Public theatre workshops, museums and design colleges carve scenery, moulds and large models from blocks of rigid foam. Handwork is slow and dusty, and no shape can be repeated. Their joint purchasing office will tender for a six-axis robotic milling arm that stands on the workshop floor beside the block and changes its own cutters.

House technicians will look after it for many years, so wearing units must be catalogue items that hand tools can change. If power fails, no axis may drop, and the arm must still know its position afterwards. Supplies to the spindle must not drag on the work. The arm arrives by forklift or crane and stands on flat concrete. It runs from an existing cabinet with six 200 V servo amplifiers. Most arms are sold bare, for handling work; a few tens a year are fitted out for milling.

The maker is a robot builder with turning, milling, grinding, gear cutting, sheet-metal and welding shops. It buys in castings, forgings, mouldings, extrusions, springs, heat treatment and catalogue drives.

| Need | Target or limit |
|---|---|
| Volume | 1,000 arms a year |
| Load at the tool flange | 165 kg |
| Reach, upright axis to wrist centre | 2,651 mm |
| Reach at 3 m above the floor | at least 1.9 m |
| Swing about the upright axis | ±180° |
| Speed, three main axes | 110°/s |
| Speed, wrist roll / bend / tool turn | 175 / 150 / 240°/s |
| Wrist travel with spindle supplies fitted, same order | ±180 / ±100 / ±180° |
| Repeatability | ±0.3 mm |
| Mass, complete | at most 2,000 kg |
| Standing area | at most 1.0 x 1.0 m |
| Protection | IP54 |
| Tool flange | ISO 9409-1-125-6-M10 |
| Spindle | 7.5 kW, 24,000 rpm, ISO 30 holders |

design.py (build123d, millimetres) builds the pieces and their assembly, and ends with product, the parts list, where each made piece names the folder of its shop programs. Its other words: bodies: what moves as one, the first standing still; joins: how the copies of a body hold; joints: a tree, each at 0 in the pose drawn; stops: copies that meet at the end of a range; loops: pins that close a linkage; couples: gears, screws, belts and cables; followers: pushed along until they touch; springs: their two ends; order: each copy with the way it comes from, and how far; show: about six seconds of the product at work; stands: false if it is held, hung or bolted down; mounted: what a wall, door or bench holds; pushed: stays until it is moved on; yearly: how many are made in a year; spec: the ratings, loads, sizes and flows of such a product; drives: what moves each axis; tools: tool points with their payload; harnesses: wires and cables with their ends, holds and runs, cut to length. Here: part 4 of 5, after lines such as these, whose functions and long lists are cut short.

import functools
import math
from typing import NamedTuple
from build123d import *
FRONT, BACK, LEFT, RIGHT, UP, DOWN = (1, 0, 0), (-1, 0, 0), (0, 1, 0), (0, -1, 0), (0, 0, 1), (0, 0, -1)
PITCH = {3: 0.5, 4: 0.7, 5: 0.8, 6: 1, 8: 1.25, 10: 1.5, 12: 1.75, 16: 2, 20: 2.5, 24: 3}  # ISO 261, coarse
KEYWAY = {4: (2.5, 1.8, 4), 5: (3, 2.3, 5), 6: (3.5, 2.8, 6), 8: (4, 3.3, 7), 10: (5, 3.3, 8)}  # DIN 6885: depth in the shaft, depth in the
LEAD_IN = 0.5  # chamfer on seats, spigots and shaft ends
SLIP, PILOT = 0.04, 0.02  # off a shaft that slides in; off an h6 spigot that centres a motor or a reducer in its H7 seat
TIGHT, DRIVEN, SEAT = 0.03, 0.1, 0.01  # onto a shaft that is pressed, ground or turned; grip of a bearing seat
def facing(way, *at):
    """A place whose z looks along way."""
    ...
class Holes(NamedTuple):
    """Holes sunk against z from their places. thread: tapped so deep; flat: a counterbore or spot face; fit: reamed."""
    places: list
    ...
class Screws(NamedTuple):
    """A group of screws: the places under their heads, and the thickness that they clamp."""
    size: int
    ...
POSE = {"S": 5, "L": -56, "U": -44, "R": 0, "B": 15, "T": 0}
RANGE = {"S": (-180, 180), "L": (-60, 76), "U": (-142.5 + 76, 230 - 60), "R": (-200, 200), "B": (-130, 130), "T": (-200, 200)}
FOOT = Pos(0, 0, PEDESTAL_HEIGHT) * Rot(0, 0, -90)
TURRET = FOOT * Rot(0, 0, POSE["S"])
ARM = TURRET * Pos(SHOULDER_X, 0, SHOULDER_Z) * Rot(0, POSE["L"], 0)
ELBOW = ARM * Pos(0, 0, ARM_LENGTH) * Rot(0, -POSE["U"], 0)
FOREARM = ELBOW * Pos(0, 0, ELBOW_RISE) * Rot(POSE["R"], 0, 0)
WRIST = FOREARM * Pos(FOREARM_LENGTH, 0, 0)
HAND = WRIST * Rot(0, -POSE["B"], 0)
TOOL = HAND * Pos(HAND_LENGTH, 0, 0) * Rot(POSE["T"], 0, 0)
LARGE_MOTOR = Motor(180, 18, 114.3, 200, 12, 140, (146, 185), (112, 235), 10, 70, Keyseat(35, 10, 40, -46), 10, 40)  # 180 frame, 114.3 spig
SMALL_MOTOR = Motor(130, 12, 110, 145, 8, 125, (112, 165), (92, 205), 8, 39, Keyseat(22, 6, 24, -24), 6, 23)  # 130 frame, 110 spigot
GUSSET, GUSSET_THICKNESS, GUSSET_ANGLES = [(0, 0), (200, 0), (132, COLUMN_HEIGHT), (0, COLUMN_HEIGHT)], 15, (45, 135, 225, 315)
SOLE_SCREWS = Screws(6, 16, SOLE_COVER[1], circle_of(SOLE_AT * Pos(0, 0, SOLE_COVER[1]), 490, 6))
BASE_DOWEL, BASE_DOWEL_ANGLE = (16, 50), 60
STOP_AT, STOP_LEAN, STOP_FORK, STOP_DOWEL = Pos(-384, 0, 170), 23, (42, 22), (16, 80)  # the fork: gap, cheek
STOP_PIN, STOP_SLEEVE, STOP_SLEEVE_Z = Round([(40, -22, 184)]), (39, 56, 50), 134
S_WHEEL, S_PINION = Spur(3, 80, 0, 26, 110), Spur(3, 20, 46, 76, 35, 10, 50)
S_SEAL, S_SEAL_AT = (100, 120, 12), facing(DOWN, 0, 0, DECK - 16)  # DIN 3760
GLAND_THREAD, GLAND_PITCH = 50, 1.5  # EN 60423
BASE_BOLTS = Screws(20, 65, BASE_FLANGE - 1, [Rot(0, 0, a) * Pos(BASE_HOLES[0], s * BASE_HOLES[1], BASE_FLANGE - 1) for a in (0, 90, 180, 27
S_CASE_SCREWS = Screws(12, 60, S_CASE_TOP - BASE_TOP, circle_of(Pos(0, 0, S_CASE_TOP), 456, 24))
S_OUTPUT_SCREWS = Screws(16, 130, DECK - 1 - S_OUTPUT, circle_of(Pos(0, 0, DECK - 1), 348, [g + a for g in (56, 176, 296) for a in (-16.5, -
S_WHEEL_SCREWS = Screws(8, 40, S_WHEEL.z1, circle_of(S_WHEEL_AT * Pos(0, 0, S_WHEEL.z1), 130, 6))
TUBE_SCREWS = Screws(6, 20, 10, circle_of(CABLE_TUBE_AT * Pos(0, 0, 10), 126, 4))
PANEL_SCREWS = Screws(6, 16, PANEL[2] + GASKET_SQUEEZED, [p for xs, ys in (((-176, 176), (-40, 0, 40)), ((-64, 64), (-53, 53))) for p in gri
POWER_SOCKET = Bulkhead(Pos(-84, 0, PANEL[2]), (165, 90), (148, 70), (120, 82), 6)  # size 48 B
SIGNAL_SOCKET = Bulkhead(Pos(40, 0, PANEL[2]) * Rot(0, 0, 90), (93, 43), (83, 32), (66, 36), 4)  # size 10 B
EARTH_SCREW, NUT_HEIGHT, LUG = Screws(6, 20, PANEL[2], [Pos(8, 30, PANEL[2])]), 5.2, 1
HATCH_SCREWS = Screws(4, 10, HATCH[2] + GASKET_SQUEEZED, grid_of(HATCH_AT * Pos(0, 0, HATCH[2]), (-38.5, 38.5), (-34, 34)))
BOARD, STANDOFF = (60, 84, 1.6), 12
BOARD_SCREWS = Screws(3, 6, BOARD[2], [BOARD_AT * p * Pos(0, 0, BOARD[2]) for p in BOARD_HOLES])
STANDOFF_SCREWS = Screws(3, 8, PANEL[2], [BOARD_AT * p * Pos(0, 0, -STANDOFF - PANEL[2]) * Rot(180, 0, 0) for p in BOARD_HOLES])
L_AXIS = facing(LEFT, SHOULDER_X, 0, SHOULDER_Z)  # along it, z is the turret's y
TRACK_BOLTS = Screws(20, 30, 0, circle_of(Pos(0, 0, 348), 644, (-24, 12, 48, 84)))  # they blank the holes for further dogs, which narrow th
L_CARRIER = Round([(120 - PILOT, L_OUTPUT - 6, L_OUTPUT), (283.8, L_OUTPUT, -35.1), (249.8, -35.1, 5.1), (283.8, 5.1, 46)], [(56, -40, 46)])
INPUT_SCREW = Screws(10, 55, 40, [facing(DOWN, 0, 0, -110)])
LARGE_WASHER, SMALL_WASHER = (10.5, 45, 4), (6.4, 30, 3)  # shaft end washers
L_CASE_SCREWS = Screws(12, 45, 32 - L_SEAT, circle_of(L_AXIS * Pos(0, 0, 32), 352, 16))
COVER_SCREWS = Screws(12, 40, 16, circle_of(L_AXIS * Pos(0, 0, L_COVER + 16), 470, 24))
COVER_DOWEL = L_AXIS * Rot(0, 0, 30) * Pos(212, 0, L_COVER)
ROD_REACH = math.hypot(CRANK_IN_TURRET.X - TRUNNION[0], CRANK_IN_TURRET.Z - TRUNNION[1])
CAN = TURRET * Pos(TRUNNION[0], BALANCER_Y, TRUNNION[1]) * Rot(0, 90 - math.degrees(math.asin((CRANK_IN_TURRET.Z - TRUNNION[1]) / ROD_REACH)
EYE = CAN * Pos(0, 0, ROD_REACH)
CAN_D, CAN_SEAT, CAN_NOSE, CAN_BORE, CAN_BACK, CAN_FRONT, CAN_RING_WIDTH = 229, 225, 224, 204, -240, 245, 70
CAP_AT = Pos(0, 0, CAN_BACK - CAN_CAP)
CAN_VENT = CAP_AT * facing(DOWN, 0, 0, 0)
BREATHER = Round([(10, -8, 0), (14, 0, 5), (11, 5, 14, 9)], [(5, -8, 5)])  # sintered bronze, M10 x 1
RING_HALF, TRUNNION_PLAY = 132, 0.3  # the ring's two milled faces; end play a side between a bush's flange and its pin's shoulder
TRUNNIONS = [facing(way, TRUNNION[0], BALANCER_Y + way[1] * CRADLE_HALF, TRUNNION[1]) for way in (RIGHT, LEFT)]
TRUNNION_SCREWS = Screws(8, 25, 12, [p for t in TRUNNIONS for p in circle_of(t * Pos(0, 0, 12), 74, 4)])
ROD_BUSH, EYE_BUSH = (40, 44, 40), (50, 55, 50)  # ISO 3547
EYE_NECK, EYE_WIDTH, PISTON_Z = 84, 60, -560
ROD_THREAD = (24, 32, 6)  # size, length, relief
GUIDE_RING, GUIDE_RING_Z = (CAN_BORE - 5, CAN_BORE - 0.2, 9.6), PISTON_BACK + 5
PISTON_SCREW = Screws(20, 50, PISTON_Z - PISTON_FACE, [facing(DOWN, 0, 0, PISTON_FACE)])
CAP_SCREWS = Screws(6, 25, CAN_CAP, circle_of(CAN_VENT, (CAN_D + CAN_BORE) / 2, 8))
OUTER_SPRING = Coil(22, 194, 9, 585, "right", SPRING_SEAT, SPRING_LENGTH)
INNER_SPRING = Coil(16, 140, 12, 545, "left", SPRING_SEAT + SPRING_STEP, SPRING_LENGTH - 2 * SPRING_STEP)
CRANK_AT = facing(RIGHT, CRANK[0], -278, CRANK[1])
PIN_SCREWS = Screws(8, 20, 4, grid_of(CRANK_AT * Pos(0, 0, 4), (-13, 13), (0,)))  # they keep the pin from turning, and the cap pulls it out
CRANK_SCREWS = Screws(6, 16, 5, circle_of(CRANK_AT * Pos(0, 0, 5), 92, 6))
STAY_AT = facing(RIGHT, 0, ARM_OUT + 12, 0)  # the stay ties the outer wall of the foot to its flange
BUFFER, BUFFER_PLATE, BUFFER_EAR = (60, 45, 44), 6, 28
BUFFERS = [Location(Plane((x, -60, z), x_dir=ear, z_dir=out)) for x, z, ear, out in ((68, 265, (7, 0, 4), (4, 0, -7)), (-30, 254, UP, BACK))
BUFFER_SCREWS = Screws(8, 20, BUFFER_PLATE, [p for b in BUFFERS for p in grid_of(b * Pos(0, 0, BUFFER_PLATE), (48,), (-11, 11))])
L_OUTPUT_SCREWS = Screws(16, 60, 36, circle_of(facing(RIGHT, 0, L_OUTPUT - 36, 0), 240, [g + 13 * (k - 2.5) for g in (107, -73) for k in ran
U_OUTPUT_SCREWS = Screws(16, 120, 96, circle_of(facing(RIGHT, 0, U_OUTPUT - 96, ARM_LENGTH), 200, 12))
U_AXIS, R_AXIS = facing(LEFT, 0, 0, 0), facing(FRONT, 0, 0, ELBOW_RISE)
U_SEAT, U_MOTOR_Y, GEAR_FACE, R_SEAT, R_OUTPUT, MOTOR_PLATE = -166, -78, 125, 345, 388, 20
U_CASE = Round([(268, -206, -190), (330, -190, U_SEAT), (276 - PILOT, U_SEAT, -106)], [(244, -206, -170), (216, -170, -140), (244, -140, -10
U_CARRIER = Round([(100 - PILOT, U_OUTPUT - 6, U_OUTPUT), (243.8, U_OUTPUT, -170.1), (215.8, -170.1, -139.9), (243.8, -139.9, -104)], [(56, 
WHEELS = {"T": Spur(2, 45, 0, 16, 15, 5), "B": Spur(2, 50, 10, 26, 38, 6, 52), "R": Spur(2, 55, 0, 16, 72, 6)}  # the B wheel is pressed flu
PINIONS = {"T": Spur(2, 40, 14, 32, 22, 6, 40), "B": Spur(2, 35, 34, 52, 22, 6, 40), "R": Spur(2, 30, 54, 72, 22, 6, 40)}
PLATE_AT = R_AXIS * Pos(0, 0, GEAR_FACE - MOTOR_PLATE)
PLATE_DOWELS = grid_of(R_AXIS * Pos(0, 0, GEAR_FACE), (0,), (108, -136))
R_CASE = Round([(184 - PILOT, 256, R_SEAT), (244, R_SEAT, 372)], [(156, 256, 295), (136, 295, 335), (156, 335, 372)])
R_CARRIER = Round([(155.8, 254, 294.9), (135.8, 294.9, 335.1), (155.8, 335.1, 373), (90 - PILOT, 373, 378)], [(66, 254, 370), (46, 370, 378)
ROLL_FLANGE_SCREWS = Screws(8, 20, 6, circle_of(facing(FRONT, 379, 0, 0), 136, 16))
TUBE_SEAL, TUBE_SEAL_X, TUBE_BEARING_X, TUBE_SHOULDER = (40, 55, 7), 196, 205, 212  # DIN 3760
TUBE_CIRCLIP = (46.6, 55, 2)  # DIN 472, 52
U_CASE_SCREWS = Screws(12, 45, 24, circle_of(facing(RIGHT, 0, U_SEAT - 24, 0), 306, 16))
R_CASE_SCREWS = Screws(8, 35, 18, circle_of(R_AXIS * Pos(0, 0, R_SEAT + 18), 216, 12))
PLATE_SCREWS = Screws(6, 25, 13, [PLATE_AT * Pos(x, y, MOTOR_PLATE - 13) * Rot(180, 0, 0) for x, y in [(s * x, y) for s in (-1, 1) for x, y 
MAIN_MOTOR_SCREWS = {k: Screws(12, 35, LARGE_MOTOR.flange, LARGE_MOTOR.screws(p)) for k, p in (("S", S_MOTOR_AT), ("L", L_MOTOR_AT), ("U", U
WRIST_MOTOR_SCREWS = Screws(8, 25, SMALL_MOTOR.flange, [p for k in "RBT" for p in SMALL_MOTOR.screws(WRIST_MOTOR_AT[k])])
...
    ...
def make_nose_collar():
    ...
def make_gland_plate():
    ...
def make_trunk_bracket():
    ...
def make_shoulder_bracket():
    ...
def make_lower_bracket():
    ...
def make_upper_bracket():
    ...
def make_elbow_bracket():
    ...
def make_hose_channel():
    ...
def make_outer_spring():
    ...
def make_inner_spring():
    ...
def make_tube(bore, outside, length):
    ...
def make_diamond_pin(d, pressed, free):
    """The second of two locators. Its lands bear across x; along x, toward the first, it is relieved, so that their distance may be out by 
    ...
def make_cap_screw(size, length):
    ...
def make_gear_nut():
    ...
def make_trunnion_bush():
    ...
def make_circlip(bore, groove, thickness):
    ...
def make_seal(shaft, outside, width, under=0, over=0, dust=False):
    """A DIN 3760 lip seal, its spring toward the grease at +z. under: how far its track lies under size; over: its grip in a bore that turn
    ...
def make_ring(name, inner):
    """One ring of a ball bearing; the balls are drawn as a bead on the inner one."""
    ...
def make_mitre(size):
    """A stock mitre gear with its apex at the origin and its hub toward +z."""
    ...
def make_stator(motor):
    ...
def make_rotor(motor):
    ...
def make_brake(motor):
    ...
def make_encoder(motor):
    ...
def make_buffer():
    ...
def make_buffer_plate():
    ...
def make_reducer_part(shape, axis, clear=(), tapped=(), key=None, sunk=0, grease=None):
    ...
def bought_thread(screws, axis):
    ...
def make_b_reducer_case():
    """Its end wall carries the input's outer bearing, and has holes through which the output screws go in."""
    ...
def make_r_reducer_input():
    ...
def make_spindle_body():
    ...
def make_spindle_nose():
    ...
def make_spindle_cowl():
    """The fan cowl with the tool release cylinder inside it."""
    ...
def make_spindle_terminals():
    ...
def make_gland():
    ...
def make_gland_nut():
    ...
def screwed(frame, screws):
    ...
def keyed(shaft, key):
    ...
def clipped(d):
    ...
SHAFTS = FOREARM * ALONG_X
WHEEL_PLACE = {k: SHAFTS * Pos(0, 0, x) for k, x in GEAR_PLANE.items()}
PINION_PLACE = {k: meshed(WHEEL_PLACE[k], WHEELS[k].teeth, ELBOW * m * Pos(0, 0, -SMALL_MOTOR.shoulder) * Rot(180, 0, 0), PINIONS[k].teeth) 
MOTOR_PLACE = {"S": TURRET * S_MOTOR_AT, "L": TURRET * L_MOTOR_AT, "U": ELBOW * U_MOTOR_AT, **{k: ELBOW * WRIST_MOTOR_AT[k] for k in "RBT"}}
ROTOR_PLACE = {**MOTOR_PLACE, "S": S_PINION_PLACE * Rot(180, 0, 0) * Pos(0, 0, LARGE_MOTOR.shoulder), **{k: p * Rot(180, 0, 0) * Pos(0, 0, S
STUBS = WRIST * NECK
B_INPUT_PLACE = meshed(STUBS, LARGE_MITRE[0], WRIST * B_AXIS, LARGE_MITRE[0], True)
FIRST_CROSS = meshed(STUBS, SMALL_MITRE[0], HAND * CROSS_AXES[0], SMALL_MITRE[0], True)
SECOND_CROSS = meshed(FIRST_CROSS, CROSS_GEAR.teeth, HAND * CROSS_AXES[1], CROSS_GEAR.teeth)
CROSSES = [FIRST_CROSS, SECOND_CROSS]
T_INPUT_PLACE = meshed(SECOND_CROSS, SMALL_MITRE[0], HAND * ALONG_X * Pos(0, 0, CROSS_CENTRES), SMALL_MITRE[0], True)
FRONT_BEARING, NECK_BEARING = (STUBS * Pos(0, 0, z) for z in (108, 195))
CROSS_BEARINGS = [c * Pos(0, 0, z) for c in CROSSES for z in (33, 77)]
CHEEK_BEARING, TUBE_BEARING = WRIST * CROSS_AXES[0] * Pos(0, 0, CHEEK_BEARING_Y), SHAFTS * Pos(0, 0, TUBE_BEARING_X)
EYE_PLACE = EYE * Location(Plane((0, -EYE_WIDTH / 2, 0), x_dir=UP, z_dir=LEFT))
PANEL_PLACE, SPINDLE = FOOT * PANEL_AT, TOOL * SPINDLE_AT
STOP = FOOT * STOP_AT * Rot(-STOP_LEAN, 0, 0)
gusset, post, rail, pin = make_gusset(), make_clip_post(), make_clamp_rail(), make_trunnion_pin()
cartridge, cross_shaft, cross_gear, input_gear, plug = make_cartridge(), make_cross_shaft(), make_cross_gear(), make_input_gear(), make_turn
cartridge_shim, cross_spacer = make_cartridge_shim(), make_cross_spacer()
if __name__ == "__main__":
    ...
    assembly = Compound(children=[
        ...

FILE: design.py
        ARM * U_AXIS * make_reducer_part(L_CARRIER, U_AXIS, tapped=[L_OUTPUT_SCREWS], grease=("arm foot", 180)),  # L reducer carrier-1
        MOTOR_PLACE["L"] * input_gear,  # L reducer input-1
        MOTOR_PLACE["U"] * input_gear,  # U reducer input-1
        *[s for k in "LU" for s in screwed(MOTOR_PLACE[k], INPUT_SCREW)],  # Input screw
        *screwed(TURRET, L_CASE_SCREWS),  # L case screw
        TURRET * L_AXIS * make_motor_base(),  # Motor base-1
        TURRET * COVER_DOWEL * make_diamond_pin(10, 15, 9),  # Cover dowel-1
        *screwed(TURRET, COVER_SCREWS),  # Cover screw
        *[s for k, frame in zip("SLU", (TURRET, TURRET, ELBOW)) for s in screwed(frame, MAIN_MOTOR_SCREWS[k])],  # Main motor screw
        ARM * make_lower_arm(),  # Lower arm-1
        ARM * STAY_AT * make_foot_stay(),  # Foot stay-1
        *screwed(ARM, L_OUTPUT_SCREWS),  # L output screw
        *[ARM * p * make_buffer() for p in BUFFERS],  # Buffer
        *[ARM * p * make_buffer_plate() for p in BUFFERS],  # Buffer plate
        *screwed(ARM, BUFFER_SCREWS),  # Buffer screw
        CAN * make_balancer_can(),  # Balancer can-1
        CAN * make_can_head(),  # Can head-1
        CAN * Pos(0, 0, -CAN_RING_WIDTH / 2) * make_trunnion_ring(),  # Trunnion ring-1
        CAN * CAP_AT * make_can_cap(),  # Can cap-1
        CAN * CAN_VENT * make_turned(BREATHER),  # Breather-1
        *screwed(CAN, CAP_SCREWS),  # Cap screw
        CAN * Pos(0, 0, CAN_FRONT - 20) * make_tube(*ROD_BUSH),  # Rod bush-1
        *[CAN * facing(way, 0, way[1] * RING_HALF, 0) * make_trunnion_bush() for way in (RIGHT, LEFT)],  # Trunnion bush
        *[TURRET * t * pin for t in TRUNNIONS],  # Trunnion pin
        *screwed(TURRET, TRUNNION_SCREWS),  # Trunnion screw
        EYE * make_balancer_rod(),  # Balancer rod-1
        EYE_PLACE * make_rod_eye(),  # Rod eye-1
        EYE_PLACE * Pos(0, 0, (EYE_WIDTH - EYE_BUSH[2]) / 2) * make_tube(*EYE_BUSH),  # Eye bush-1
        EYE * make_piston(),  # Piston-1
        EYE * Pos(0, 0, GUIDE_RING_Z) * make_tube(*GUIDE_RING),  # Guide band-1
        *screwed(EYE, PISTON_SCREW),  # Piston screw
        CAN * Pos(0, 0, OUTER_SPRING.seat) * make_outer_spring(),  # Outer spring-1
        CAN * Pos(0, 0, INNER_SPRING.seat) * make_inner_spring(),  # Inner spring-1
        ARM * CRANK_AT * make_crank_pin(),  # Crank pin-1
        ARM * CRANK_AT * make_pin_cap(),  # Pin cap-1
        *screwed(ARM, CRANK_SCREWS),  # Crank screw
        *screwed(ARM, PIN_SCREWS),  # Pin screw
        ELBOW * U_AXIS * make_reducer_part(U_CASE, U_AXIS, [U_CASE_SCREWS]),  # U reducer case-1
        ARM * HEAD_AXIS * make_reducer_part(U_CARRIER, HEAD_AXIS, tapped=[U_OUTPUT_SCREWS], grease=("arm head", 40)),  # U reducer carrier-1
        *screwed(ELBOW, U_CASE_SCREWS),  # U case screw
        *screwed(ARM, U_OUTPUT_SCREWS),  # U output screw
        ELBOW * make_elbow_housing(),  # Elbow housing-1
        ELBOW * R_AXIS * make_reducer_part(R_CASE, R_AXIS, [R_CASE_SCREWS], sunk=9),  # R reducer case-1
        SHAFTS * make_reducer_part(R_CARRIER, ALONG_X, tapped=[ROLL_FLANGE_SCREWS]),  # R reducer carrier-1
        SHAFTS * make_r_reducer_input(),  # R reducer input-1
        *screwed(ELBOW, R_CASE_SCREWS),  # R case screw
        WHEEL_PLACE["R"] * make_r_wheel(),  # R wheel-1
        SHAFTS * facing(DOWN, 0, 0, B_HUB_END) * make_b_wheel(),  # B wheel-1
        WHEEL_PLACE["T"] * make_t_wheel(),  # T wheel-1
        ELBOW * PLATE_AT * make_motor_plate(),  # Motor plate-1
        ELBOW * PLATE_DOWELS[0] * Pos(0, 0, -7) * make_tube(0, 6, 16),  # Plate dowel-1
        ELBOW * PLATE_DOWELS[1] * Rot(180, 0, 90) * make_diamond_pin(6, 9, 7),  # Plate diamond pin-1
        *screwed(ELBOW, PLATE_SCREWS),  # Plate screw
        *[MOTOR_PLACE[k] * make_stator(SMALL_MOTOR) for k in "RBT"],  # Wrist stator
        *[ROTOR_PLACE[k] * make_rotor(SMALL_MOTOR) for k in "RBT"],  # Wrist rotor
        *[MOTOR_PLACE[k] * make_brake(SMALL_MOTOR) for k in "RBT"],  # Wrist brake
        *[MOTOR_PLACE[k] * make_encoder(SMALL_MOTOR) for k in "RBT"],  # Wrist encoder
        *screwed(ELBOW, WRIST_MOTOR_SCREWS),  # Wrist motor screw
        PINION_PLACE["R"] * make_r_pinion(),  # R pinion-1
        PINION_PLACE["B"] * make_b_pinion(),  # B pinion-1
        PINION_PLACE["T"] * make_t_pinion(),  # T pinion-1
        *[PINION_PLACE[k] * Pos(0, 0, PINIONS[k].z1) * make_tube(*SMALL_WASHER) for k in "RBT"],  # Pinion washer
        PINION_PLACE["R"] * Pos(0, 0, PINIONS["R"].z1 + SMALL_WASHER[2]) * make_cap_screw(6, 60),  # R pinion screw-1
        PINION_PLACE["B"] * Pos(0, 0, PINIONS["B"].z1 + SMALL_WASHER[2]) * make_cap_screw(6, 40),  # B pinion screw-1
        PINION_PLACE["T"] * Pos(0, 0, PINIONS["T"].z1 + SMALL_WASHER[2]) * make_cap_screw(6, 20),  # T pinion screw-1
        SHAFTS * make_roll_flange(),  # Roll flange-1
        *screwed(FOREARM, ROLL_FLANGE_SCREWS),  # Roll flange screw
        SHAFTS * make_forearm(),  # Forearm-1
        *screwed(FOREARM, FOREARM_SCREWS),  # Forearm screw
        SHAFTS * make_b_tube(),  # B tube-1
        SHAFTS * make_t_shaft(),  # T shaft-1
        TUBE_BEARING * make_ring("6808", True),  # Tube bearing inner-1
        TUBE_BEARING * make_ring("6808", False),  # Tube bearing outer-1
        TUBE_BEARING * Pos(0, 0, -TUBE_CIRCLIP[2]) * make_circlip(*TUBE_CIRCLIP),  # Tube circlip-1
        SHAFTS * facing(DOWN, 0, 0, TUBE_SEAL_X) * make_seal(*TUBE_SEAL, SLIP, 2 * TIGHT),  # Tube seal-1
        SHAFTS * facing(DOWN, 0, 0, SHAFT_SEAL_X) * make_seal(*SHAFT_SEAL, SLIP, 2 * TIGHT),  # Shaft seal-1
        SHAFTS * make_b_coupling(),  # B coupling-1
        SHAFTS * make_t_coupling(),  # T coupling-1
        SHAFTS * Pos(0, 0, GEAR_FACE - 5) * make_ring("6801", True),  # Tail bearing inner-1
        SHAFTS * Pos(0, 0, GEAR_FACE - 5) * make_ring("6801", False),  # Tail bearing outer-1
        keyed(SHAFTS, B_TUBE_KEY),  # B wheel key-1
        keyed(SHAFTS, T_SHAFT_KEY),  # T wheel key-1
        *[keyed(p, LARGE_MITRE_KEY) for p in (STUBS, B_INPUT_PLACE)],  # Large key
        *[keyed(c, CROSS_SHAFT_KEYS[1]) for c in CROSSES],  # Middle key
        *[keyed(p, SMALL_MITRE_KEY) for p in (STUBS, *CROSSES, T_INPUT_PLACE)],  # Small key
        WRIST * make_wrist_barrel(),  # Wrist barrel-1
        *screwed(WRIST, WRIST_SCREWS),  # Wrist screw
        STUBS * make_b_stub(),  # B stub-1
        STUBS * make_t_stub(),  # T stub-1
        FRONT_BEARING * make_ring("6908", True),  # Front bearing inner-1
        FRONT_BEARING * make_ring("6908", False),  # Front bearing outer-1
        NECK_BEARING * make_ring("6008", True),  # Neck bearing inner-1
        NECK_BEARING * make_ring("6008", False),  # Neck bearing outer-1
        STUBS * Pos(0, 0, 256) * make_ring("6901", True),  # Stub bearing inner-1
        STUBS * Pos(0, 0, 256) * make_ring("6901", False),  # Stub bearing outer-1
        STUBS * Pos(0, 0, CIRCLIP_Z) * make_circlip(*CIRCLIP),  # Stub circlip-1
        STUBS * facing(DOWN, 0, 0, STUB_SEAL_Z + STUB_SEAL[2]) * make_seal(*STUB_SEAL, SLIP, 2 * TIGHT),  # Stub seal-1
        STUBS * Pos(0, 0, 32) * make_tube(*NEEDLE_BEARING),  # Needle bearing-1
        STUBS * make_bearing_retainer(),  # Bearing retainer-1
        STUBS * facing(DOWN, 0, 0, 227) * make_seal(*NECK_SEAL, SLIP),  # Neck seal-1
        *screwed(WRIST, RETAINER_SCREWS),  # Retainer screw
        *[p * make_mitre(LARGE_MITRE) for p in (STUBS, B_INPUT_PLACE)],  # Large mitre
        *[p * make_mitre(SMALL_MITRE) for p in (STUBS, *CROSSES, T_INPUT_PLACE)],  # Small mitre
        *[p * Pos(0, 0, LARGE_MITRE[-1]) * make_tube(*LARGE_SHIM, SHIM) for p in (STUBS, B_INPUT_PLACE)],  # Large shim
        *[p * Pos(0, 0, SMALL_MITRE[-1]) * make_tube(*SMALL_SHIM, SHIM) for p in (STUBS, T_INPUT_PLACE)],  # Small shim
        HAND * make_wrist_yoke(),  # Wrist yoke-1
        HAND * B_AXIS * make_b_reducer_case(),  # B reducer case-1
        WRIST * B_AXIS * make_reducer_part(B_CARRIER, B_AXIS, [B_OUTPUT_SCREWS]),  # B reducer carrier-1
        B_INPUT_PLACE * make_turned(B_INPUT, LARGE_MITRE_KEY, bought_thread(MITRE_SCREW, Pos())),  # B reducer input-1
        B_INPUT_PLACE * MITRE_WASHER_AT * make_tube(*MITRE_WASHER),  # Mitre washer-1
        *screwed(B_INPUT_PLACE, MITRE_SCREW),  # Mitre screw
        *screwed(HAND, B_CASE_SCREWS),  # B case screw
        *screwed(WRIST, B_OUTPUT_SCREWS),  # B output screw
        HAND * B_AXIS * make_drum_cover(),  # Drum cover-1
        *screwed(HAND, DRUM_SCREWS),  # Drum screw
        CHEEK_BEARING * make_ring("6910", True),  # Cheek bearing inner-1
        CHEEK_BEARING * make_ring("6910", False),  # Cheek bearing outer-1
        WRIST * facing(RIGHT, 0, BARREL_HALF - LEAD_IN, 0) * make_seal(*CHEEK_SEAL, PILOT, dust=True),  # Cheek seal-1
        *[HAND * a * Pos(0, 0, GEAR_FLOOR) * cartridge_shim for a in CROSS_AXES],  # Cartridge shim
        *[HAND * a * cartridge for a in CROSS_AXES],  # Cartridge
        *screwed(HAND, CARTRIDGE_SCREWS),  # Cartridge screw
        *[c * cross_shaft for c in CROSSES],  # Cross shaft
        *[c * cross_spacer for c in CROSSES],  # Cross spacer
        *[p * make_ring("6002", True) for p in CROSS_BEARINGS],  # Cross bearing inner
        *[p * make_ring("6002", False) for p in CROSS_BEARINGS],  # Cross bearing outer
        *[c * Pos(0, 0, CROSS_GEAR_Z - SHIM) * make_tube(*GEAR_SHIM, SHIM) for c in CROSSES],  # Gear shim
        *[c * Pos(0, 0, CROSS_GEAR_Z) * cross_gear for c in CROSSES],  # Cross gear
        *[c * Pos(0, 0, GEAR_NUT_Z) * make_gear_nut() for c in CROSSES],  # Gear nut
        HAND * CHEEK_COVER_AT * make_cheek_cover(),  # Cheek cover-1
        *screwed(HAND, CHEEK_SCREWS),  # Cheek screw
        HAND * ALONG_X * make_reducer_part(T_CASE, ALONG_X, [T_CASE_SCREWS]),  # T reducer case-1
        TOOL * T_AXIS * make_reducer_part(T_CARRIER, T_AXIS, tapped=[FLANGE_SCREWS], grease=("flange", T_PORT.depth)),  # T reducer carrier-1
        T_INPUT_PLACE * make_turned(T_INPUT, SMALL_MITRE_KEY),  # T reducer input-1
        *screwed(HAND, T_CASE_SCREWS),  # T case screw
        TOOL * ALONG_X * make_tool_flange(),  # Tool flange-1
        *screwed(TOOL, FLANGE_SCREWS),  # Flange screw
        TOOL * MOUNT_DOWEL * Pos(0, 0, -11) * make_tube(0, 10, 24),  # Flange dowel-1
        TOOL * ALONG_X * make_spindle_plate(),  # Spindle plate-1
        TOOL * ALONG_X * make_centring_ring(),  # Centring ring-1
        *screwed(TOOL, MOUNT_SCREWS),  # Mount screw
        TOOL * SPINDLE_DOWELS[0] * Pos(0, 0, -14) * make_tube(0, 10, 24),  # Spindle dowel-1
        TOOL * SPINDLE_DOWELS[1] * Rot(0, 0, 90) * make_diamond_pin(10, 14, 10),  # Spindle diamond pin-1
        SPINDLE * make_spindle_body(),  # Spindle body-1
        SPINDLE * make_spindle_nose(),  # Spindle nose-1
        SPINDLE * make_spindle_cowl(),  # Spindle cowl-1
        SPINDLE * make_spindle_terminals(),  # Spindle terminal box-1
        SPINDLE * make_turned(SPINDLE_SHAFT),  # Spindle shaft-1
        *[TOOL * p * rail for p in RAILS],  # Clamp rail
        *screwed(TOOL, RAIL_SCREWS),  # Rail screw
        TOOL * COLLAR_AT * make_nose_collar(),  # Nose collar-1
        *screwed(TOOL, COLLAR_SCREWS),  # Collar screw
        *screwed(TOOL, SHOE_SCREWS),  # Shoe screw
        TOOL * GLAND_PLATE_AT * make_gland_plate(),  # Gland plate-1
        *screwed(TOOL * GLAND_PLATE_AT, GLAND_PLATE_SCREWS),  # Gland plate screw
        TOOL * GLAND_AT * make_gland(),  # Conduit gland-1
        TOOL * GLAND_AT * Pos(0, 0, -GLAND_PLATE_THICKNESS - 7) * make_gland_nut(),  # Gland nut-1
        *[frame * PORTS[k] * plug for k, frame in PORT_FRAMES.items()],  # Grease plug
        FOOT * TRUNK_BRACKET_AT * make_trunk_bracket(),  # Trunk bracket-1
        *screwed(FOOT, TRUNK_BRACKET_SCREWS),  # Trunk bracket screw
        *[TURRET * p * post for p in POSTS],  # Clip post
        *screwed(TURRET, POST_SCREWS),  # Post screw
        TURRET * SHOULDER_BRACKET_AT * make_shoulder_bracket(),  # Shoulder bracket-1
        ARM * LOWER_BRACKET_AT * make_lower_bracket(),  # Lower bracket-1
        ARM * UPPER_BRACKET_AT * make_upper_bracket(),  # Upper bracket-1
        ELBOW * ELBOW_BRACKET_AT * make_elbow_bracket(),  # Elbow bracket-1

        ELBOW * CHANNEL_AT * make_hose_channel(),  # Hose channel-1
        *[*screwed(TURRET, SHOULDER_BRACKET_SCREWS), *screwed(ARM, ARM_BRACKET_SCREWS), *screwed(ELBOW, ELBOW_BRACKET_SCREWS), *screwed(ELBOW, CHANNEL_SCREWS)],  # Bracket screw
        *clipped(TRUNK),  # Trunk clip
        *clipped(LOOM),  # Loom clip
        *clipped(TAIL),  # Tail clip
        *clipped(BRANCH),  # Branch clip
        *clipped(CONDUIT),  # Conduit clip
        *[s for name, (frame, _, _) in CLIPS.items() for s in screwed(frame, clip_screws(name))],  # Clip screw
    ])


# ---------------------------------------------------------------- the product
def at(frame, *point):
    return [round(v, 3) for v in (frame * Pos(*point or (0, 0, 0))).position]


def way(frame, direction=UP):
    return [round(v, 6) for v in (frame * Pos(*direction)).position - frame.position]


def one(*names):
    return [n if n[-1].isdigit() else f"{n}-1" for n in names]


def some(name, last, first=1):
    """Copies first to last of a piece; a group of screws gives its own count."""
    return [f"{name}-{k}" for k in range(first, (len(last.places) if isinstance(last, Screws) else last) + 1)]


def put(copies, frame=None, direction=UP, travel=60):
    step = {"put": copies if isinstance(copies, list) else [copies] if copies[0] == "@" else one(copies)}
    return step if frame is None else {**step, "from": way(frame, direction), "travel": travel}


def group(name, *steps):
    return {"group": name, "steps": list(steps)}


def hinge(name, on, moves, frame, direction=UP):
    travel = {"range": [limit - POSE[name] for limit in RANGE[name]]} if name in RANGE else {}
    return {"name": name, "type": "hinge", "on": on, "moves": moves, "at": at(frame), "axis": way(frame, direction), **travel}


def motor(axis, *parts):
    kind, number = ("Main", "SLU".index(axis) + 1) if axis in "SLU" else ("Wrist", "RBT".index(axis) + 1)
    return [f"{kind} {part}-{number}" for part in parts or ("stator", "rotor", "brake", "encoder")]


def motor_case(axis):
    return motor(axis, "stator", "brake", "encoder")


def bearing(name, number=1):
    return [f"{name} bearing inner-{number}", f"{name} bearing outer-{number}"]


CLIP_NAMES = {TRUNK: "Trunk clip", LOOM: "Loom clip", TAIL: "Tail clip", BRANCH: "Branch clip", CONDUIT: "Conduit clip"}


def clip_copies(name):
    """A clip and its screw."""
    d = CLIPS[name][2]
    return [f"{CLIP_NAMES[d]}-{[n for n, c in CLIPS.items() if c[2] == d].index(name) + 1}", f"Clip screw-{list(CLIPS).index(name) + 1}"]


def clips_on(frame):
    return [copy for name, clip in CLIPS.items() if clip[0] is frame for copy in clip_copies(name)]


def plugs_on(frame):
    return [f"Grease plug-{k}" for k, link in enumerate(PORT_FRAMES.values(), 1) if link is frame]


def clip_steps(*names):
    return [put(copy, CLIPS[name][0] * CLIPS[name][1], UP, 55 if CLIPS[name][0] is ELBOW else 20) for name in names for copy in clip_copies(name)]


BLUE, GREY, BLACK, STEEL, ZINC, ALUMINIUM = "#1f4e9e paint", "#9a9c9b paint", "black paint", "steel", "zinc steel", "aluminium"
MADE = {
    ("mild steel S235", GREY): ["Foot plate", "Column", "Gusset", "Top plate", "Elbow bracket"],
    ("cast iron", BLUE): ["Base", "Motor base"],
    ("ductile iron", BLUE): ["Turret", "Lower arm"],
    ("aluminium A356", BLUE): ["Elbow housing", "Forearm", "Wrist barrel", "Wrist yoke"],
    ("aluminium 6061-T6", BLUE): ["Motor plate", "Drum cover", "Cheek cover"],
    ("aluminium 6061-T6", ALUMINIUM): ["Spindle plate", "Clamp rail", "Nose collar", "Gland plate"],
    ("structural steel S355", BLUE): ["Balancer can", "Can head", "Can cap", "Trunnion ring", "Pin cap", "Standpipe"],
    ("structural steel S355", STEEL): ["Cable tube", "Tube flange", "Piston", "Centring ring"],
    ("steel C45", BLUE): ["Trunnion pin", "Roll flange"],
    ("steel C45", "blackened steel"): ["Foot stay", "Rod eye", "Tool flange"],
    ("steel C45", STEEL): ["Crank pin", "Bearing retainer", "Cartridge", "Cross spacer"],
    ("alloy steel 42CrMo4", STEEL): ["B tube", "T shaft", "B stub", "Cross shaft", "B coupling", "T coupling"],
    ("alloy steel 42CrMo4", "blackened steel"): ["Stop pin"],
    ("alloy steel 42CrMo4", "chrome"): ["Balancer rod"],
    ("case-hardening steel 16MnCr5", STEEL): ["S wheel", "S pinion", "R wheel", "R pinion", "B wheel", "B pinion", "T wheel", "T pinion", "Cross gear", "T stub"],
    ("spring steel", "blackened steel"): ["Outer spring", "Inner spring"],
    ("mild steel S235", ZINC): ["Connector plate", "Clip post", "Shoulder bracket", "Battery cover", "Trunk bracket", "Sole cover"],
    ("mild steel S235", "dark grey paint"): ["Lower bracket", "Upper bracket", "Hose channel"],
    ("stainless steel 304", STEEL): ["Cartridge shim"],
    ("rubber", "black rubber"): ["Panel gasket", "Cover gasket"],
    ("FR4", "green"): ["Battery board"],
}
CAP_SCREW_GROUPS = {
    "Tube screw": TUBE_SCREWS, "Panel screw": PANEL_SCREWS, "Earth screw": EARTH_SCREW, "Battery cover screw": HATCH_SCREWS,
    "Board screw": BOARD_SCREWS, "Standoff screw": STANDOFF_SCREWS, "Power socket screw": POWER_SOCKET.screws(), "Signal socket screw": SIGNAL_SOCKET.screws(),
    "Trunk bracket screw": TRUNK_BRACKET_SCREWS, "Buffer screw": BUFFER_SCREWS, "Pin screw": PIN_SCREWS, "Shoe screw": SHOE_SCREWS, "Sole screw": SOLE_SCREWS, "Mitre screw": MITRE_SCREW,
    "S case screw": S_CASE_SCREWS, "S wheel screw": S_WHEEL_SCREWS, "S output screw": S_OUTPUT_SCREWS, "Input screw": INPUT_SCREW, "L case screw": L_CASE_SCREWS,
    "Cover screw": COVER_SCREWS, "Main motor screw": MAIN_MOTOR_SCREWS["S"], "L output screw": L_OUTPUT_SCREWS, "Cap screw": CAP_SCREWS, "Trunnion screw": TRUNNION_SCREWS,
    "Piston screw": PISTON_SCREW, "Crank screw": CRANK_SCREWS, "U case screw": U_CASE_SCREWS, "U output screw": U_OUTPUT_SCREWS, "R case screw": R_CASE_SCREWS,
    "Roll flange screw": ROLL_FLANGE_SCREWS, "Plate screw": PLATE_SCREWS, "Wrist motor screw": WRIST_MOTOR_SCREWS, "Forearm screw": FOREARM_SCREWS, "Wrist screw": WRIST_SCREWS, "Retainer screw": RETAINER_SCREWS,
    "B case screw": B_CASE_SCREWS, "B output screw": B_OUTPUT_SCREWS, "Drum screw": DRUM_SCREWS, "Cartridge screw": CARTRIDGE_SCREWS, "Cheek screw": CHEEK_SCREWS,
    "T case screw": T_CASE_SCREWS, "Flange screw": FLANGE_SCREWS, "Mount screw": MOUNT_SCREWS, "Rail screw": RAIL_SCREWS, "Collar screw": COLLAR_SCREWS,
    "Gland plate screw": GLAND_PLATE_SCREWS, "Post screw": POST_SCREWS, "Bracket screw": CHANNEL_SCREWS, "Clip screw": clip_screws()}


def unit(name, finish, grams, material="steel", **more):
    return {"bought": name, "material": material, "finish": finish, "grams": grams, **more}


def threads(holes):
    return [{"male": False, "d": holes.d, "pitch": holes.pitch, "from": at(p), "to": at(p, 0, 0, -holes.depth)} for p in holes.places]


def servo(kind, name, size, grams):
    end = Holes([facing(DOWN, 0, 0, -size.tip)], size.end_screw, 22, pitch=PITCH[size.end_screw])
    return {f"{kind} stator": unit(name, BLACK, grams[0]), f"{kind} rotor": unit(name, STEEL, grams[1], threads=threads(end)),
            f"{kind} brake": unit(name, BLACK, grams[2]), f"{kind} encoder": unit(name, "dark grey paint", grams[3], "aluminium")}


def reducer(axis, name, grams, carrier=(), drive=(), finish=STEEL, ports=()):
    tapped = lambda screws, *more: {"threads": [t for holes in (bought_thread(*screws), *more) for t in threads(holes)]} if screws else {}
    return {f"{axis} reducer case": unit(name, finish, grams[0]), f"{axis} reducer carrier": unit(name, finish, grams[1], **tapped(carrier, *ports)),
            f"{axis} reducer input": unit(name, STEEL, grams[2], **tapped(drive))}


def shaft_seal(size, kind, grams):
    return unit("rotary shaft seal {} x {} x {}, type {}".format(*size, kind), "black rubber", grams, "rubber")


def ball_bearing(name, size, grams, suffix="2RS"):
    sold = "deep groove ball bearing {}-{}, {} x {} x {}".format(size, suffix, *BEARINGS[size])
    return {f"{name} bearing {ring}": unit(sold, "ground steel", grams / 2, "bearing steel") for ring in ("inner", "outer")}


RATIO = {"S": 48, "L": 201, "U": 185, "R": 61, "B": 101, "T": 81}
SPINDLE_UNIT = "tool-changing spindle motor ISO 30, 7.5 kW 380 V 24000 rpm, air cooled, with thermistor and 24 V fan"
BUFFER_UNIT = "polyurethane stop buffer {} x {} x {}, 95 Shore A, bonded to a steel plate for two M8 screws".format(*BUFFER)
PLUG_THREAD = {"male": True, "d": 10, "pitch": 1, "from": [0, 0, 0], "to": [0, 0, -8]}
pieces = {
    **{name: {"folder": name.lower().replace(" ", "_"), "material": material, "finish": finish} for (material, finish), names in MADE.items() for name in names},
    **{name: {"bought": f"ISO4762 M{s.size}x{s.length}"} for name, s in CAP_SCREW_GROUPS.items()},
    **{name: {"bought": f"ISO4017 M{s.size}x{s.length}"} for name, s in (("Base bolt", BASE_BOLTS), ("Track bolt", TRACK_BOLTS))},
    **{name: {"bought": "ISO2338 {}x{}".format(*size)} for name, size in (("Base dowel", BASE_DOWEL), ("Stop dowel", STOP_DOWEL))},
    "S pinion screw": {"bought": "ISO4762 M10x35"}, "T pinion screw": {"bought": "ISO4762 M6x20"},
    "B pinion screw": {"bought": "ISO4762 M6x40"}, "R pinion screw": {"bought": "ISO4762 M6x60"},
    "Earth nut": {"bought": "ISO4032 M6"}, **{f"{name} dowel": {"bought": "ISO2338 10x24"} for name in ("Flange", "Spindle")}, "Plate dowel": {"bought": "ISO2338 6x16"},
    **{name: unit(f"hardened and ground diamond dowel pin {size}, shank p6", STEEL, grams) for name, size, grams in (
        ("Base diamond pin", "16 x 50", 63), ("Cover dowel", "10 x 24", 12), ("Plate diamond pin", "6 x 16", 2.8), ("Spindle diamond pin", "10 x 24", 12))},
    **servo("Main", "AC servomotor 180 frame, 200 V 42 A 5.5 kW, 35 N m at 1500 rpm, 4000 at most, with shaft seal, 24 V brake and absolute encoder", LARGE_MOTOR, (14500, 7000, 3800, 700)),
    **servo("Wrist", "AC servomotor 130 frame, 200 V 12 A 1.6 kW, 10 N m at 1500 rpm, 4000 at most, with shaft seal, 24 V brake and absolute encoder", SMALL_MOTOR, (5600, 2700, 1700, 500)),
    **reducer("S", "hollow cycloidal reducer, 48 to 1, 4900 N m, with main bearings and seal", (36000, 47000, 7000), (S_OUTPUT_SCREWS, Pos()), (S_WHEEL_SCREWS, Pos()), BLUE),
    **reducer("L", "two-stage cycloidal reducer, 201 to 1, 5900 N m, with main bearings and seal", (23000, 42000, 1100), (L_OUTPUT_SCREWS, U_AXIS)),
    **reducer("U", "two-stage cycloidal reducer, 185 to 1, 4400 N m, with main bearings and seal", (15000, 29000, 1100), (U_OUTPUT_SCREWS, HEAD_AXIS), finish=BLUE),
    **reducer("R", "hollow cycloidal reducer, 61 to 1, 980 N m, with main bearings and seals", (8500, 9500, 2200), (ROLL_FLANGE_SCREWS, ALONG_X), finish=BLUE),
    **reducer("B", "cycloidal reducer, 101 to 1, 980 N m, with main and input bearings and seal", (3300, 4200, 700), drive=(MITRE_SCREW, Pos())),
    **reducer("T", "cycloidal reducer, 81 to 1, 490 N m, with main and input bearings and seal", (3000, 3400, 280), (FLANGE_SCREWS, T_AXIS), finish=BLUE, ports=[T_PORT]),
    **ball_bearing("Tube", "6808", 34, "2RS C3"), **ball_bearing("Tail", "6801", 6), **ball_bearing("Neck", "6008", 190), **ball_bearing("Front", "6908", 110),
    **ball_bearing("Stub", "6901", 11, "2RS C3"), **ball_bearing("Cheek", "6910", 130), **ball_bearing("Cross", "6002", 30),
    "Needle bearing": unit("drawn cup needle bearing HK1412, 14 x 20 x 12", STEEL, 10.5),
    "Stub circlip": unit("bore circlip DIN 472 24 x 1.2, groove 25.2 x 1.3", "blackened steel", 1.4, "spring steel", flexible=True),
    "Tube circlip": unit("bore circlip DIN 472 52 x 2, groove 55 x 2.15", "blackened steel", 8.2, "spring steel", flexible=True),
    "Gear nut": unit("bearing lock nut DIN981 KM2, M15 x 1", STEEL, 10, threads=threads(Holes([Pos(0, 0, GEAR_NUT[2])], GEAR_NUT[0], GEAR_NUT[2], pitch=GEAR_NUT_PITCH))),
    **{f"{name} shim": unit("shim ring DIN988 {} x {} x {}".format(*size, SHIM), STEEL, grams) for name, size, grams in (("Large", LARGE_SHIM, 2.5), ("Small", SMALL_SHIM, 0.55), ("Gear", GEAR_SHIM, 0.65))},
    "Large mitre": unit("stock mitre gear, module 2, 28 teeth, carburised, keyed bore 28", STEEL, 230), "Small mitre": unit("stock mitre gear, module 2, 18 teeth, carburised, keyed bore 12", STEEL, 70),
    **{f"{name} key": unit(f"parallel key DIN6885 A {k.width} x {KEYWAY[k.width][2]} x {k.length}", STEEL, grams) for name, k, grams in (
        ("B wheel", B_TUBE_KEY, 3.6), ("T wheel", T_SHAFT_KEY, 2.1), ("Large", LARGE_MITRE_KEY, 7.2), ("Middle", CROSS_SHAFT_KEYS[1], 3.3), ("Small", SMALL_MITRE_KEY, 1.4))},
    "Stop sleeve": unit("polyurethane tube {} x {}, 90 Shore A, {} long".format(*STOP_SLEEVE), "black rubber", 72, "rubber"),
    "Buffer": unit(BUFFER_UNIT, "black rubber", 140, "rubber"), "Buffer plate": unit(BUFFER_UNIT, ZINC, 180),
    "Breather": unit("sintered bronze breather M10x1", "bronze", 9, "brass", threads=[PLUG_THREAD]),
    "S pinion washer": unit("shaft end washer 10.5 x 45 x 4", STEEL, 47), "Pinion washer": unit("shaft end washer 6.4 x 30 x 3", STEEL, 16), "Mitre washer": unit("shaft end washer 8.4 x 34 x 3", STEEL, 20),
    "Turret seal": shaft_seal(S_SEAL, "A, nbr", 91), "Neck seal": shaft_seal(NECK_SEAL, "A, nbr", 26), "Cheek seal": shaft_seal(CHEEK_SEAL, "AS, nbr", 37),
    "Tube seal": shaft_seal(TUBE_SEAL, "A, fkm", 14), "Shaft seal": shaft_seal(SHAFT_SEAL, "A, fkm", 4), "Stub seal": shaft_seal(STUB_SEAL, "A, fkm", 1.3),  # up to 9, 7.5 and 4.5 m/s
    "Rod bush": unit("wrapped composite bush 40 x 44 x 40", "bronze", 76), "Trunnion bush": unit("flanged wrapped composite bush 40 x 44 x 16, flange 53 x 2", "bronze", 40), "Eye bush": unit("wrapped composite bush 50 x 55 x 50", "bronze", 150),
    "Guide band": unit("PTFE-bronze guide band 9.6 x 2.5, cut to length", "bronze", 45, "PTFE", flexible=True),
    "Earth lock washer": unit("toothed lock washer DIN6798 A 6.4", ZINC, 0.4),
    "Grease plug": unit("screw plug DIN908 M10x1", ZINC, 7, threads=[PLUG_THREAD]),
    "Standoff": unit("spacer M3 x 12, tapped through", "brass", 2, "brass", threads=threads(Holes([Pos(0, 0, STANDOFF)], 3, STANDOFF, pitch=PITCH[3]))),
    "Power socket": unit("heavy-duty bulkhead socket size 48 B with flange gasket and crimp modules, 400 V: 12 x 70 A, 12 x 16 A, 12 x 10 A and earth", "grey paint", 1050, "aluminium"),
    "Signal socket": unit("heavy-duty bulkhead socket size 10 B with flange gasket and 42-way crimp insert, 250 V 10 A", "grey paint", 260, "aluminium"),
    "Spindle body": unit(SPINDLE_UNIT, ALUMINIUM, 13000, "aluminium"), "Spindle nose": unit(SPINDLE_UNIT, "dark grey paint", 4500), "Spindle shaft": unit(SPINDLE_UNIT, "blackened steel", 6000),
    "Spindle cowl": unit(SPINDLE_UNIT, BLACK, 3800, "aluminium", threads=threads(bought_thread(GLAND_PLATE_SCREWS, Pos(0, 0, -SPINDLE_REAR)))),
    "Spindle terminal box": unit(SPINDLE_UNIT, "dark grey paint", 700, "aluminium"),
    "Conduit gland": unit("conduit gland M50 x 1.5", "light grey plastic", 150, "PA6", threads=[{"male": True, "d": GLAND_THREAD, "pitch": GLAND_PITCH, "from": [0, 0, 0], "to": [0, 0, -16]}]),
    "Trunk gland": unit(f"brass loom gland M50 x 1.5 without locknut, IP68, closed to {TRUNK} mm", "nickel-plated", 345, "brass", threads=[{"male": True, "d": GLAND_THREAD, "pitch": GLAND_PITCH, "from": [0, 0, 0], "to": [0, 0, -10]}]),
    "Gland nut": unit("lock nut M50 x 1.5", "light grey plastic", 10, "PA6", threads=threads(Holes([Pos(0, 0, 7)], GLAND_THREAD, 7, pitch=GLAND_PITCH))),
    **{name: unit(f"P-clip {d} mm, band 20 wide, rubber-lined steel, M6", ZINC, d) for d, name in CLIP_NAMES.items()},
}
pieces["Balancer rod"]["threads"] = [{"male": True, "d": ROD_THREAD[0], "pitch": 2, "from": [0, 0, ROD_THREAD[1] - EYE_NECK], "to": [0, 0, ROD_THREAD[2] - EYE_NECK]}]
pieces["Rod eye"]["threads"] = threads(EYE_CUTS[1]._replace(depth=EYE_CUTS[1].thread))
pieces["Cross shaft"]["threads"] = [{"male": True, "d": GEAR_NUT[0], "pitch": GEAR_NUT_PITCH, "from": [0, 0, CROSS_SHAFT.outside[-1][2]], "to": [0, 0, NUT_RELIEF[2]]}]

bodies = {
    "pedestal": one("Foot plate"),
    "S stop": one("Stop pin", "Stop sleeve"),
    "turret": [*one("Turret", "S reducer carrier", "Turret seal", "Standpipe", "Trunk gland", "Cover dowel", "L reducer case", "Motor base", "Shoulder bracket"), *motor_case("S"), *motor_case("L"), *some("Main motor screw", 8),
               *some("S output screw", 12), *some("L case screw", 16), *some("Track bolt", TRACK_BOLTS), *some("Cover screw", 24), *some("Trunnion pin", 2), *some("Trunnion screw", 8),
               *plugs_on(TURRET), *some("Clip post", 2), *some("Post screw", 4), *some("Bracket screw", 2), *clips_on(TURRET)],
    "S centre gear": [*one("S reducer input", "S wheel"), *some("S wheel screw", 6)],
    "S rotor": [*motor("S", "rotor"), *one("S pinion", "S pinion washer", "S pinion screw")],
    "L rotor": [*motor("L", "rotor"), *one("L reducer input", "Input screw-1")],
    "lower arm": [*one("Lower arm", "Foot stay", "L reducer carrier", "U reducer carrier", "Crank pin", "Pin cap", "Lower bracket", "Upper bracket"), *some("L output screw", 12),
                  *some("U output screw", 12), *some("Crank screw", 6), *some("Pin screw", 2), *some("Buffer", 2), *some("Buffer plate", 2), *some("Buffer screw", 4), *some("Bracket screw", 6, 3), *plugs_on(ARM), *clips_on(ARM)],
    "balancer can": [*one("Balancer can", "Can head", "Can cap", "Trunnion ring", "Rod bush", "Outer spring", "Inner spring", "Breather"), *some("Trunnion bush", 2), *some("Cap screw", 8), *plugs_on(CAN)],
    "balancer rod": one("Balancer rod", "Rod eye", "Eye bush", "Piston", "Guide band", "Piston screw"),
    "elbow": [*one("Elbow housing", "U reducer case", "R reducer case", "Motor plate", "Tail bearing outer", "Elbow bracket", "Hose channel"), *plugs_on(ELBOW),
              *(c for k in "URBT" for c in motor_case(k)), *some("Main motor screw", 12, 9), *some("Wrist motor screw", 12), *some("U case screw", 16), *some("R case screw", 12),
              *some("Plate screw", PLATE_SCREWS), *one("Plate dowel", "Plate diamond pin"), *some("Bracket screw", 14, 7), *clips_on(ELBOW)],
    "U rotor": [*motor("U", "rotor"), *one("U reducer input", "Input screw-2")],
    "R rotor": [*motor("R", "rotor"), *one("R pinion", "Pinion washer-1", "R pinion screw")],
    "B rotor": [*motor("B", "rotor"), *one("B pinion", "Pinion washer-2", "B pinion screw")],
    "T rotor": [*motor("T", "rotor"), *one("T pinion", "Pinion washer-3", "T pinion screw")],
    "R input": one("R reducer input", "R wheel", "Tube bearing outer", "Tube circlip", "Tube seal"),
    "forearm": [*one("Forearm", "Roll flange", "R reducer carrier", "Wrist barrel", "Bearing retainer", "Neck seal", "B reducer carrier", "Cheek bearing outer", "Cheek seal"), *some("Forearm screw", 16),
                *some("Roll flange screw", 16), *some("Wrist screw", 8), *some("Retainer screw", 4), *some("B output screw", B_OUTPUT_SCREWS), *one("Neck bearing outer", "Front bearing outer"), *plugs_on(WRIST)],
    "B shaft": one("B tube", "B wheel", "B wheel key", "B stub", "B coupling", "Large mitre-1", "Large shim-1", "Large key-1", "Tube bearing inner", "Stub bearing outer", "Stub circlip",
                   "Needle bearing", "Neck bearing inner", "Front bearing inner", "Shaft seal", "Stub seal"),
    "T shaft": one("T shaft", "T wheel", "T wheel key", "T stub", "T coupling", "Small mitre-1", "Small shim-1", "Small key-1", "Tail bearing inner", "Stub bearing inner"),
    "B input": one("B reducer input", "Large mitre-2", "Large shim-2", "Large key-2", "Mitre washer", "Mitre screw"),
    "hand": [*one("Wrist yoke", "B reducer case", "Drum cover", "Cheek cover", "Cheek bearing inner", "T reducer case"), *plugs_on(HAND), *some("B case screw", 12), *some("Drum screw", 8),
             *some("Cartridge", 2), *some("Cartridge shim", 2), *some("Cartridge screw", 8), *some("Cross bearing outer", 4), *some("Cheek screw", 8), *some("T case screw", 12)],
    "first cross shaft": [*one("Cross shaft-1", "Cross gear-1", "Gear nut-1", "Gear shim-1", "Cross spacer-1", "Small mitre-2", "Middle key-1", "Small key-2"), *some("Cross bearing inner", 2)],
    "second cross shaft": [*one("Cross shaft-2", "Cross gear-2", "Gear nut-2", "Gear shim-2", "Cross spacer-2", "Small mitre-3", "Middle key-2", "Small key-3"), *some("Cross bearing inner", 4, 3)],
    "T input": one("T reducer input", "Small mitre-4", "Small shim-2", "Small key-4"),
    "tool": [*one("Tool flange", "T reducer carrier", "Flange dowel", "Spindle plate", "Centring ring", "Spindle body", "Spindle nose", "Spindle cowl", "Spindle terminal box", "Nose collar", "Gland plate",
                  "Conduit gland", "Gland nut"), *some("Flange screw", FLANGE_SCREWS), *some("Mount screw", 6), *one("Spindle dowel", "Spindle diamond pin"), *some("Clamp rail", 2), *some("Rail screw", 8), *some("Collar screw", 3),
             *some("Shoe screw", 2), *some("Gland plate screw", 4), *plugs_on(TOOL)],
    "spindle shaft": one("Spindle shaft"),
}

# The screws of the reducers' cases and outputs are of class 12.9, and hold by friction: M8 are tightened to 37 N m, M10 to 73, M12 to 128 and M16 to 319.
# Screws and the rod's thread go in with medium thread locker, which also seals the tapped holes that open into a gear room.
# Motor flanges, reducer faces and covers get liquid gasket. Neither is drawn
joins = [
    *([a, b, "weld"] for g in some("Gusset", 4) for a, b in ((g, "Column-1"), (g, "Foot plate-1"), (g, "Top plate-1"))),  # MAG fillets
    *([*one(a, b), "weld"] for a, b in (("Column", "Foot plate"), ("Column", "Top plate"), ("Can head", "Balancer can"))),
    *([*one(a, b), "glue"] for a, b in (("B coupling", "B tube"), ("T coupling", "T shaft"))),  # retaining compound
    *([f"Buffer-{k}", f"Buffer plate-{k}", "glue"] for k in (1, 2)),  # bonded by their maker
    *([*one(a, b), "press"] for a, b in (  # dowels, bushes and seals come oversize, and are drawn as they sit
        ("Cable tube", "Tube flange"), ("Turret seal", "Turret"), ("Standpipe", "Turret"), ("Cover dowel", "Turret"), ("Foot stay", "Lower arm"), ("Trunnion ring", "Balancer can"),
        ("Base dowel", "Top plate"), ("Base diamond pin", "Top plate"), ("Stop dowel", "Base"), ("Stop sleeve", "Stop pin"), ("Centring ring", "Spindle plate"),
        ("Rod bush", "Can head"), ("Trunnion bush-1", "Trunnion ring"), ("Trunnion bush-2", "Trunnion ring"), ("Eye bush", "Rod eye"),
        ("Plate dowel", "Elbow housing"), ("Plate diamond pin", "Elbow housing"), ("Flange dowel", "Tool flange"), ("Spindle dowel", "Spindle plate"), ("Spindle diamond pin", "Spindle plate"),
        ("R wheel", "R reducer input"), ("B wheel", "B tube"), ("T wheel", "T shaft"),
        ("Tube seal", "R reducer input"), ("Shaft seal", "B tube"), ("Stub seal", "B stub"), ("Cheek seal", "Wrist barrel"),
        ("Tube bearing inner", "B tube"), ("Tube bearing outer", "R reducer input"), ("Tail bearing inner", "T shaft"),
        ("Neck bearing inner", "B stub"), ("Front bearing inner", "B stub"),
        ("Stub bearing inner", "T stub"), ("Stub bearing outer", "B stub"), ("Needle bearing", "B stub"), ("Neck seal", "Bearing retainer"),
        ("Large mitre-1", "B stub"), ("Small mitre-1", "T stub"), ("Small mitre-2", "Cross shaft-1"), ("Small mitre-3", "Cross shaft-2"),
        ("Small mitre-4", "T reducer input"), ("Cheek bearing outer", "Wrist barrel"),
        *((f"Cross bearing inner-{k}", f"Cross shaft-{(k + 1) // 2}") for k in range(1, 5)))),
]

joints = [
    hinge("S", "pedestal", "turret", TURRET * Pos(0, 0, 180)), hinge("L", "turret", "lower arm", ARM, LEFT), hinge("U", "lower arm", "elbow", ELBOW * Pos(0, -155, 0), RIGHT),
    hinge("R", "elbow", "forearm", SHAFTS * Pos(0, 0, 315)), hinge("B", "forearm", "hand", HAND, RIGHT), hinge("T", "hand", "tool", TOOL * Pos(-55, 0, 0), FRONT),
    hinge("spindle", "tool", "spindle shaft", SPINDLE),
    {**hinge("S stop", "pedestal", "S stop", STOP, FRONT), "range": [0, 2 * STOP_LEAN]},
    hinge("balancer swing", "turret", "balancer can", CAN, LEFT),
    {"name": "balancer stroke", "type": "slide", "on": "balancer can", "moves": "balancer rod", "at": at(CAN, 0, 0, CAN_FRONT), "axis": way(CAN), "range": [359 - ROD_REACH, 528 - ROD_REACH]},
    hinge("S centre gear", "turret", "S centre gear", TURRET * Pos(0, 0, 190)),
    *(hinge(f"{k} rotor", "turret" if k in "SL" else "elbow", f"{k} rotor", MOTOR_PLACE[k] * Pos(0, 0, 60), UP if k in "SLU" else DOWN) for k in "SLURBT"),
    hinge("R input", "elbow", "R input", SHAFTS * Pos(0, 0, 315)),
    hinge("B shaft", "elbow", "B shaft", WHEEL_PLACE["R"]), hinge("T shaft", "elbow", "T shaft", WHEEL_PLACE["T"]),
    hinge("B input", "forearm", "B input", B_INPUT_PLACE * Pos(0, 0, 85)), hinge("T input", "hand", "T input", T_INPUT_PLACE * Pos(0, 0, 60)),
    hinge("first cross shaft", "hand", "first cross shaft", FIRST_CROSS * Pos(0, 0, 60)), hinge("second cross shaft", "hand", "second cross shaft", SECOND_CROSS * Pos(0, 0, 60)),
]


def couple(follows, drive, ratio, *between):
    return {"follows": follows, "drive": drive, "ratio": ratio, "between": one(*between), **({"unit": True} if "reducer" in between[1] else {})}


# The wrist is coupled: the B shaft also turns with R, and the T shaft with R and B, which the controller makes up for.
# Each couple names only the axis that its shaft serves
couples = [
    couple("S centre gear", "S", RATIO["S"], "S reducer input", "S reducer carrier"), couple("S rotor", "S centre gear", -S_WHEEL.teeth / S_PINION.teeth, "S pinion", "S wheel"),
    couple("L rotor", "L", RATIO["L"], "L reducer input", "L reducer carrier"), couple("U rotor", "U", RATIO["U"], "U reducer input", "U reducer carrier"),
    couple("R input", "R", RATIO["R"], "R reducer input", "R reducer carrier"), couple("B input", "B", RATIO["B"], "B reducer input", "B reducer case"),
    couple("T input", "T", RATIO["T"], "T reducer input", "T reducer carrier"),
    couple("B shaft", "B input", 1, "Large mitre-1", "Large mitre-2"), couple("second cross shaft", "T input", -1, "Small mitre-3", "Small mitre-4"),
    couple("first cross shaft", "second cross shaft", -1, "Cross gear-1", "Cross gear-2"), couple("T shaft", "first cross shaft", 1, "Small mitre-1", "Small mitre-2"),
    *(couple(f"{k} rotor", shaft, -WHEELS[k].teeth / PINIONS[k].teeth, f"{k} pinion", f"{k} wheel") for k, shaft in zip("RBT", ("R input", "B shaft", "T shaft"))),
]


def motor_steps(axis, gear, *fixings):
    """A motor gets its gear on the bench, then goes onto its spigot."""
    place, first = MOTOR_PLACE[axis], 4 * ("SLURBT".index(axis) % 3) + 1
    return [group(f"{axis} motor", put(motor(axis)), *(put(c, place, DOWN, 100) for c in (gear, *fixings))), put(f"@{axis} motor", place, UP, 130),
            put(some("Main motor screw" if axis in "SLU" else "Wrist motor screw", first + 3, first), place, UP, 40)]


def cartridge_steps(k):
    shaft = CROSSES[k - 1]
    return [group(f"cartridge {k}", put(f"Cross shaft-{k}"), put(f"Small key-{k + 1}", shaft, FRONT, 20), put(f"Small mitre-{k + 1}", shaft, DOWN, 30),
                  put(bearing("Cross", 2 * k - 1), shaft, UP, 90), put(f"Cross spacer-{k}", shaft, UP, 90), put(f"Cartridge-{k}", shaft, UP, 90), put(bearing("Cross", 2 * k), shaft, UP, 50),
                  put(f"Gear shim-{k}", shaft, UP, 40), put(f"Middle key-{k}", shaft, FRONT, 20), put(f"Cross gear-{k}", shaft, UP, 40), put(f"Gear nut-{k}", shaft, UP, 20)),
            put(f"Cartridge shim-{k}", shaft), put(f"@cartridge {k}", shaft, UP, 130), put(some("Cartridge screw", 4 * k, 4 * k - 3), shaft, UP, 50)]


order = [
    put("Foot plate"), put("Column", FOOT), *(put(f"Gusset-{k + 1}", Rot(0, 0, a), FRONT, 100) for k, a in enumerate(GUSSET_ANGLES)), put("Top plate", FOOT),

    group("stop", put("Stop pin"), put("Stop sleeve", STOP)), group("base", put("Base"), put("@stop", STOP, UP, 160), put("Stop dowel", FOOT, BACK, 90),
                                                                    put("Sole cover", FOOT, DOWN), put(some("Sole screw", SOLE_SCREWS), FOOT, DOWN)),
    put(one("Base dowel", "Base diamond pin"), FOOT), put("@base", FOOT), put(some("Base bolt", 8), FOOT, UP, 70),
    group("cable tube", put("Tube flange"), put("Cable tube", FOOT)), put("@cable tube", FOOT, UP, 160), put(some("Tube screw", 4), FOOT),
    put(one("S reducer case", "S reducer carrier", "S reducer input"), FOOT, UP, 260), put(some("S case screw", 24), FOOT, UP, 70),
    put("S wheel", FOOT, UP, 120), put(some("S wheel screw", 6), FOOT),
    group("turret", put("Turret"), put("Standpipe", FOOT), put("Trunk gland", FOOT, UP, 30), put("Turret seal", FOOT, DOWN, 160), put(some("Track bolt", TRACK_BOLTS), FOOT, UP, 40)),
    put("@turret", FOOT, UP, 180), put(some("S output screw", 12), FOOT, UP, 140),
    put("Clip post-1", FOOT), put(some("Post screw", 2), FOOT),
    {**put("Clip post-2"), "path": [[0, 0, 20], way(TURRET, (0, 420, 0))]}, {"put": some("Post screw", 4, 3), "path": [[0, 0, 35], way(TURRET, (0, 420, 0))]},
    put(one("L reducer case", "L reducer carrier"), TURRET, LEFT, 160), put(some("L case screw", 16), TURRET, LEFT), put("Cover dowel", TURRET, LEFT, 30),
    put("Motor base", TURRET, LEFT), put(some("Cover screw", 24), TURRET, LEFT, 50), *motor_steps("S", "S pinion", "S pinion washer", "S pinion screw"),
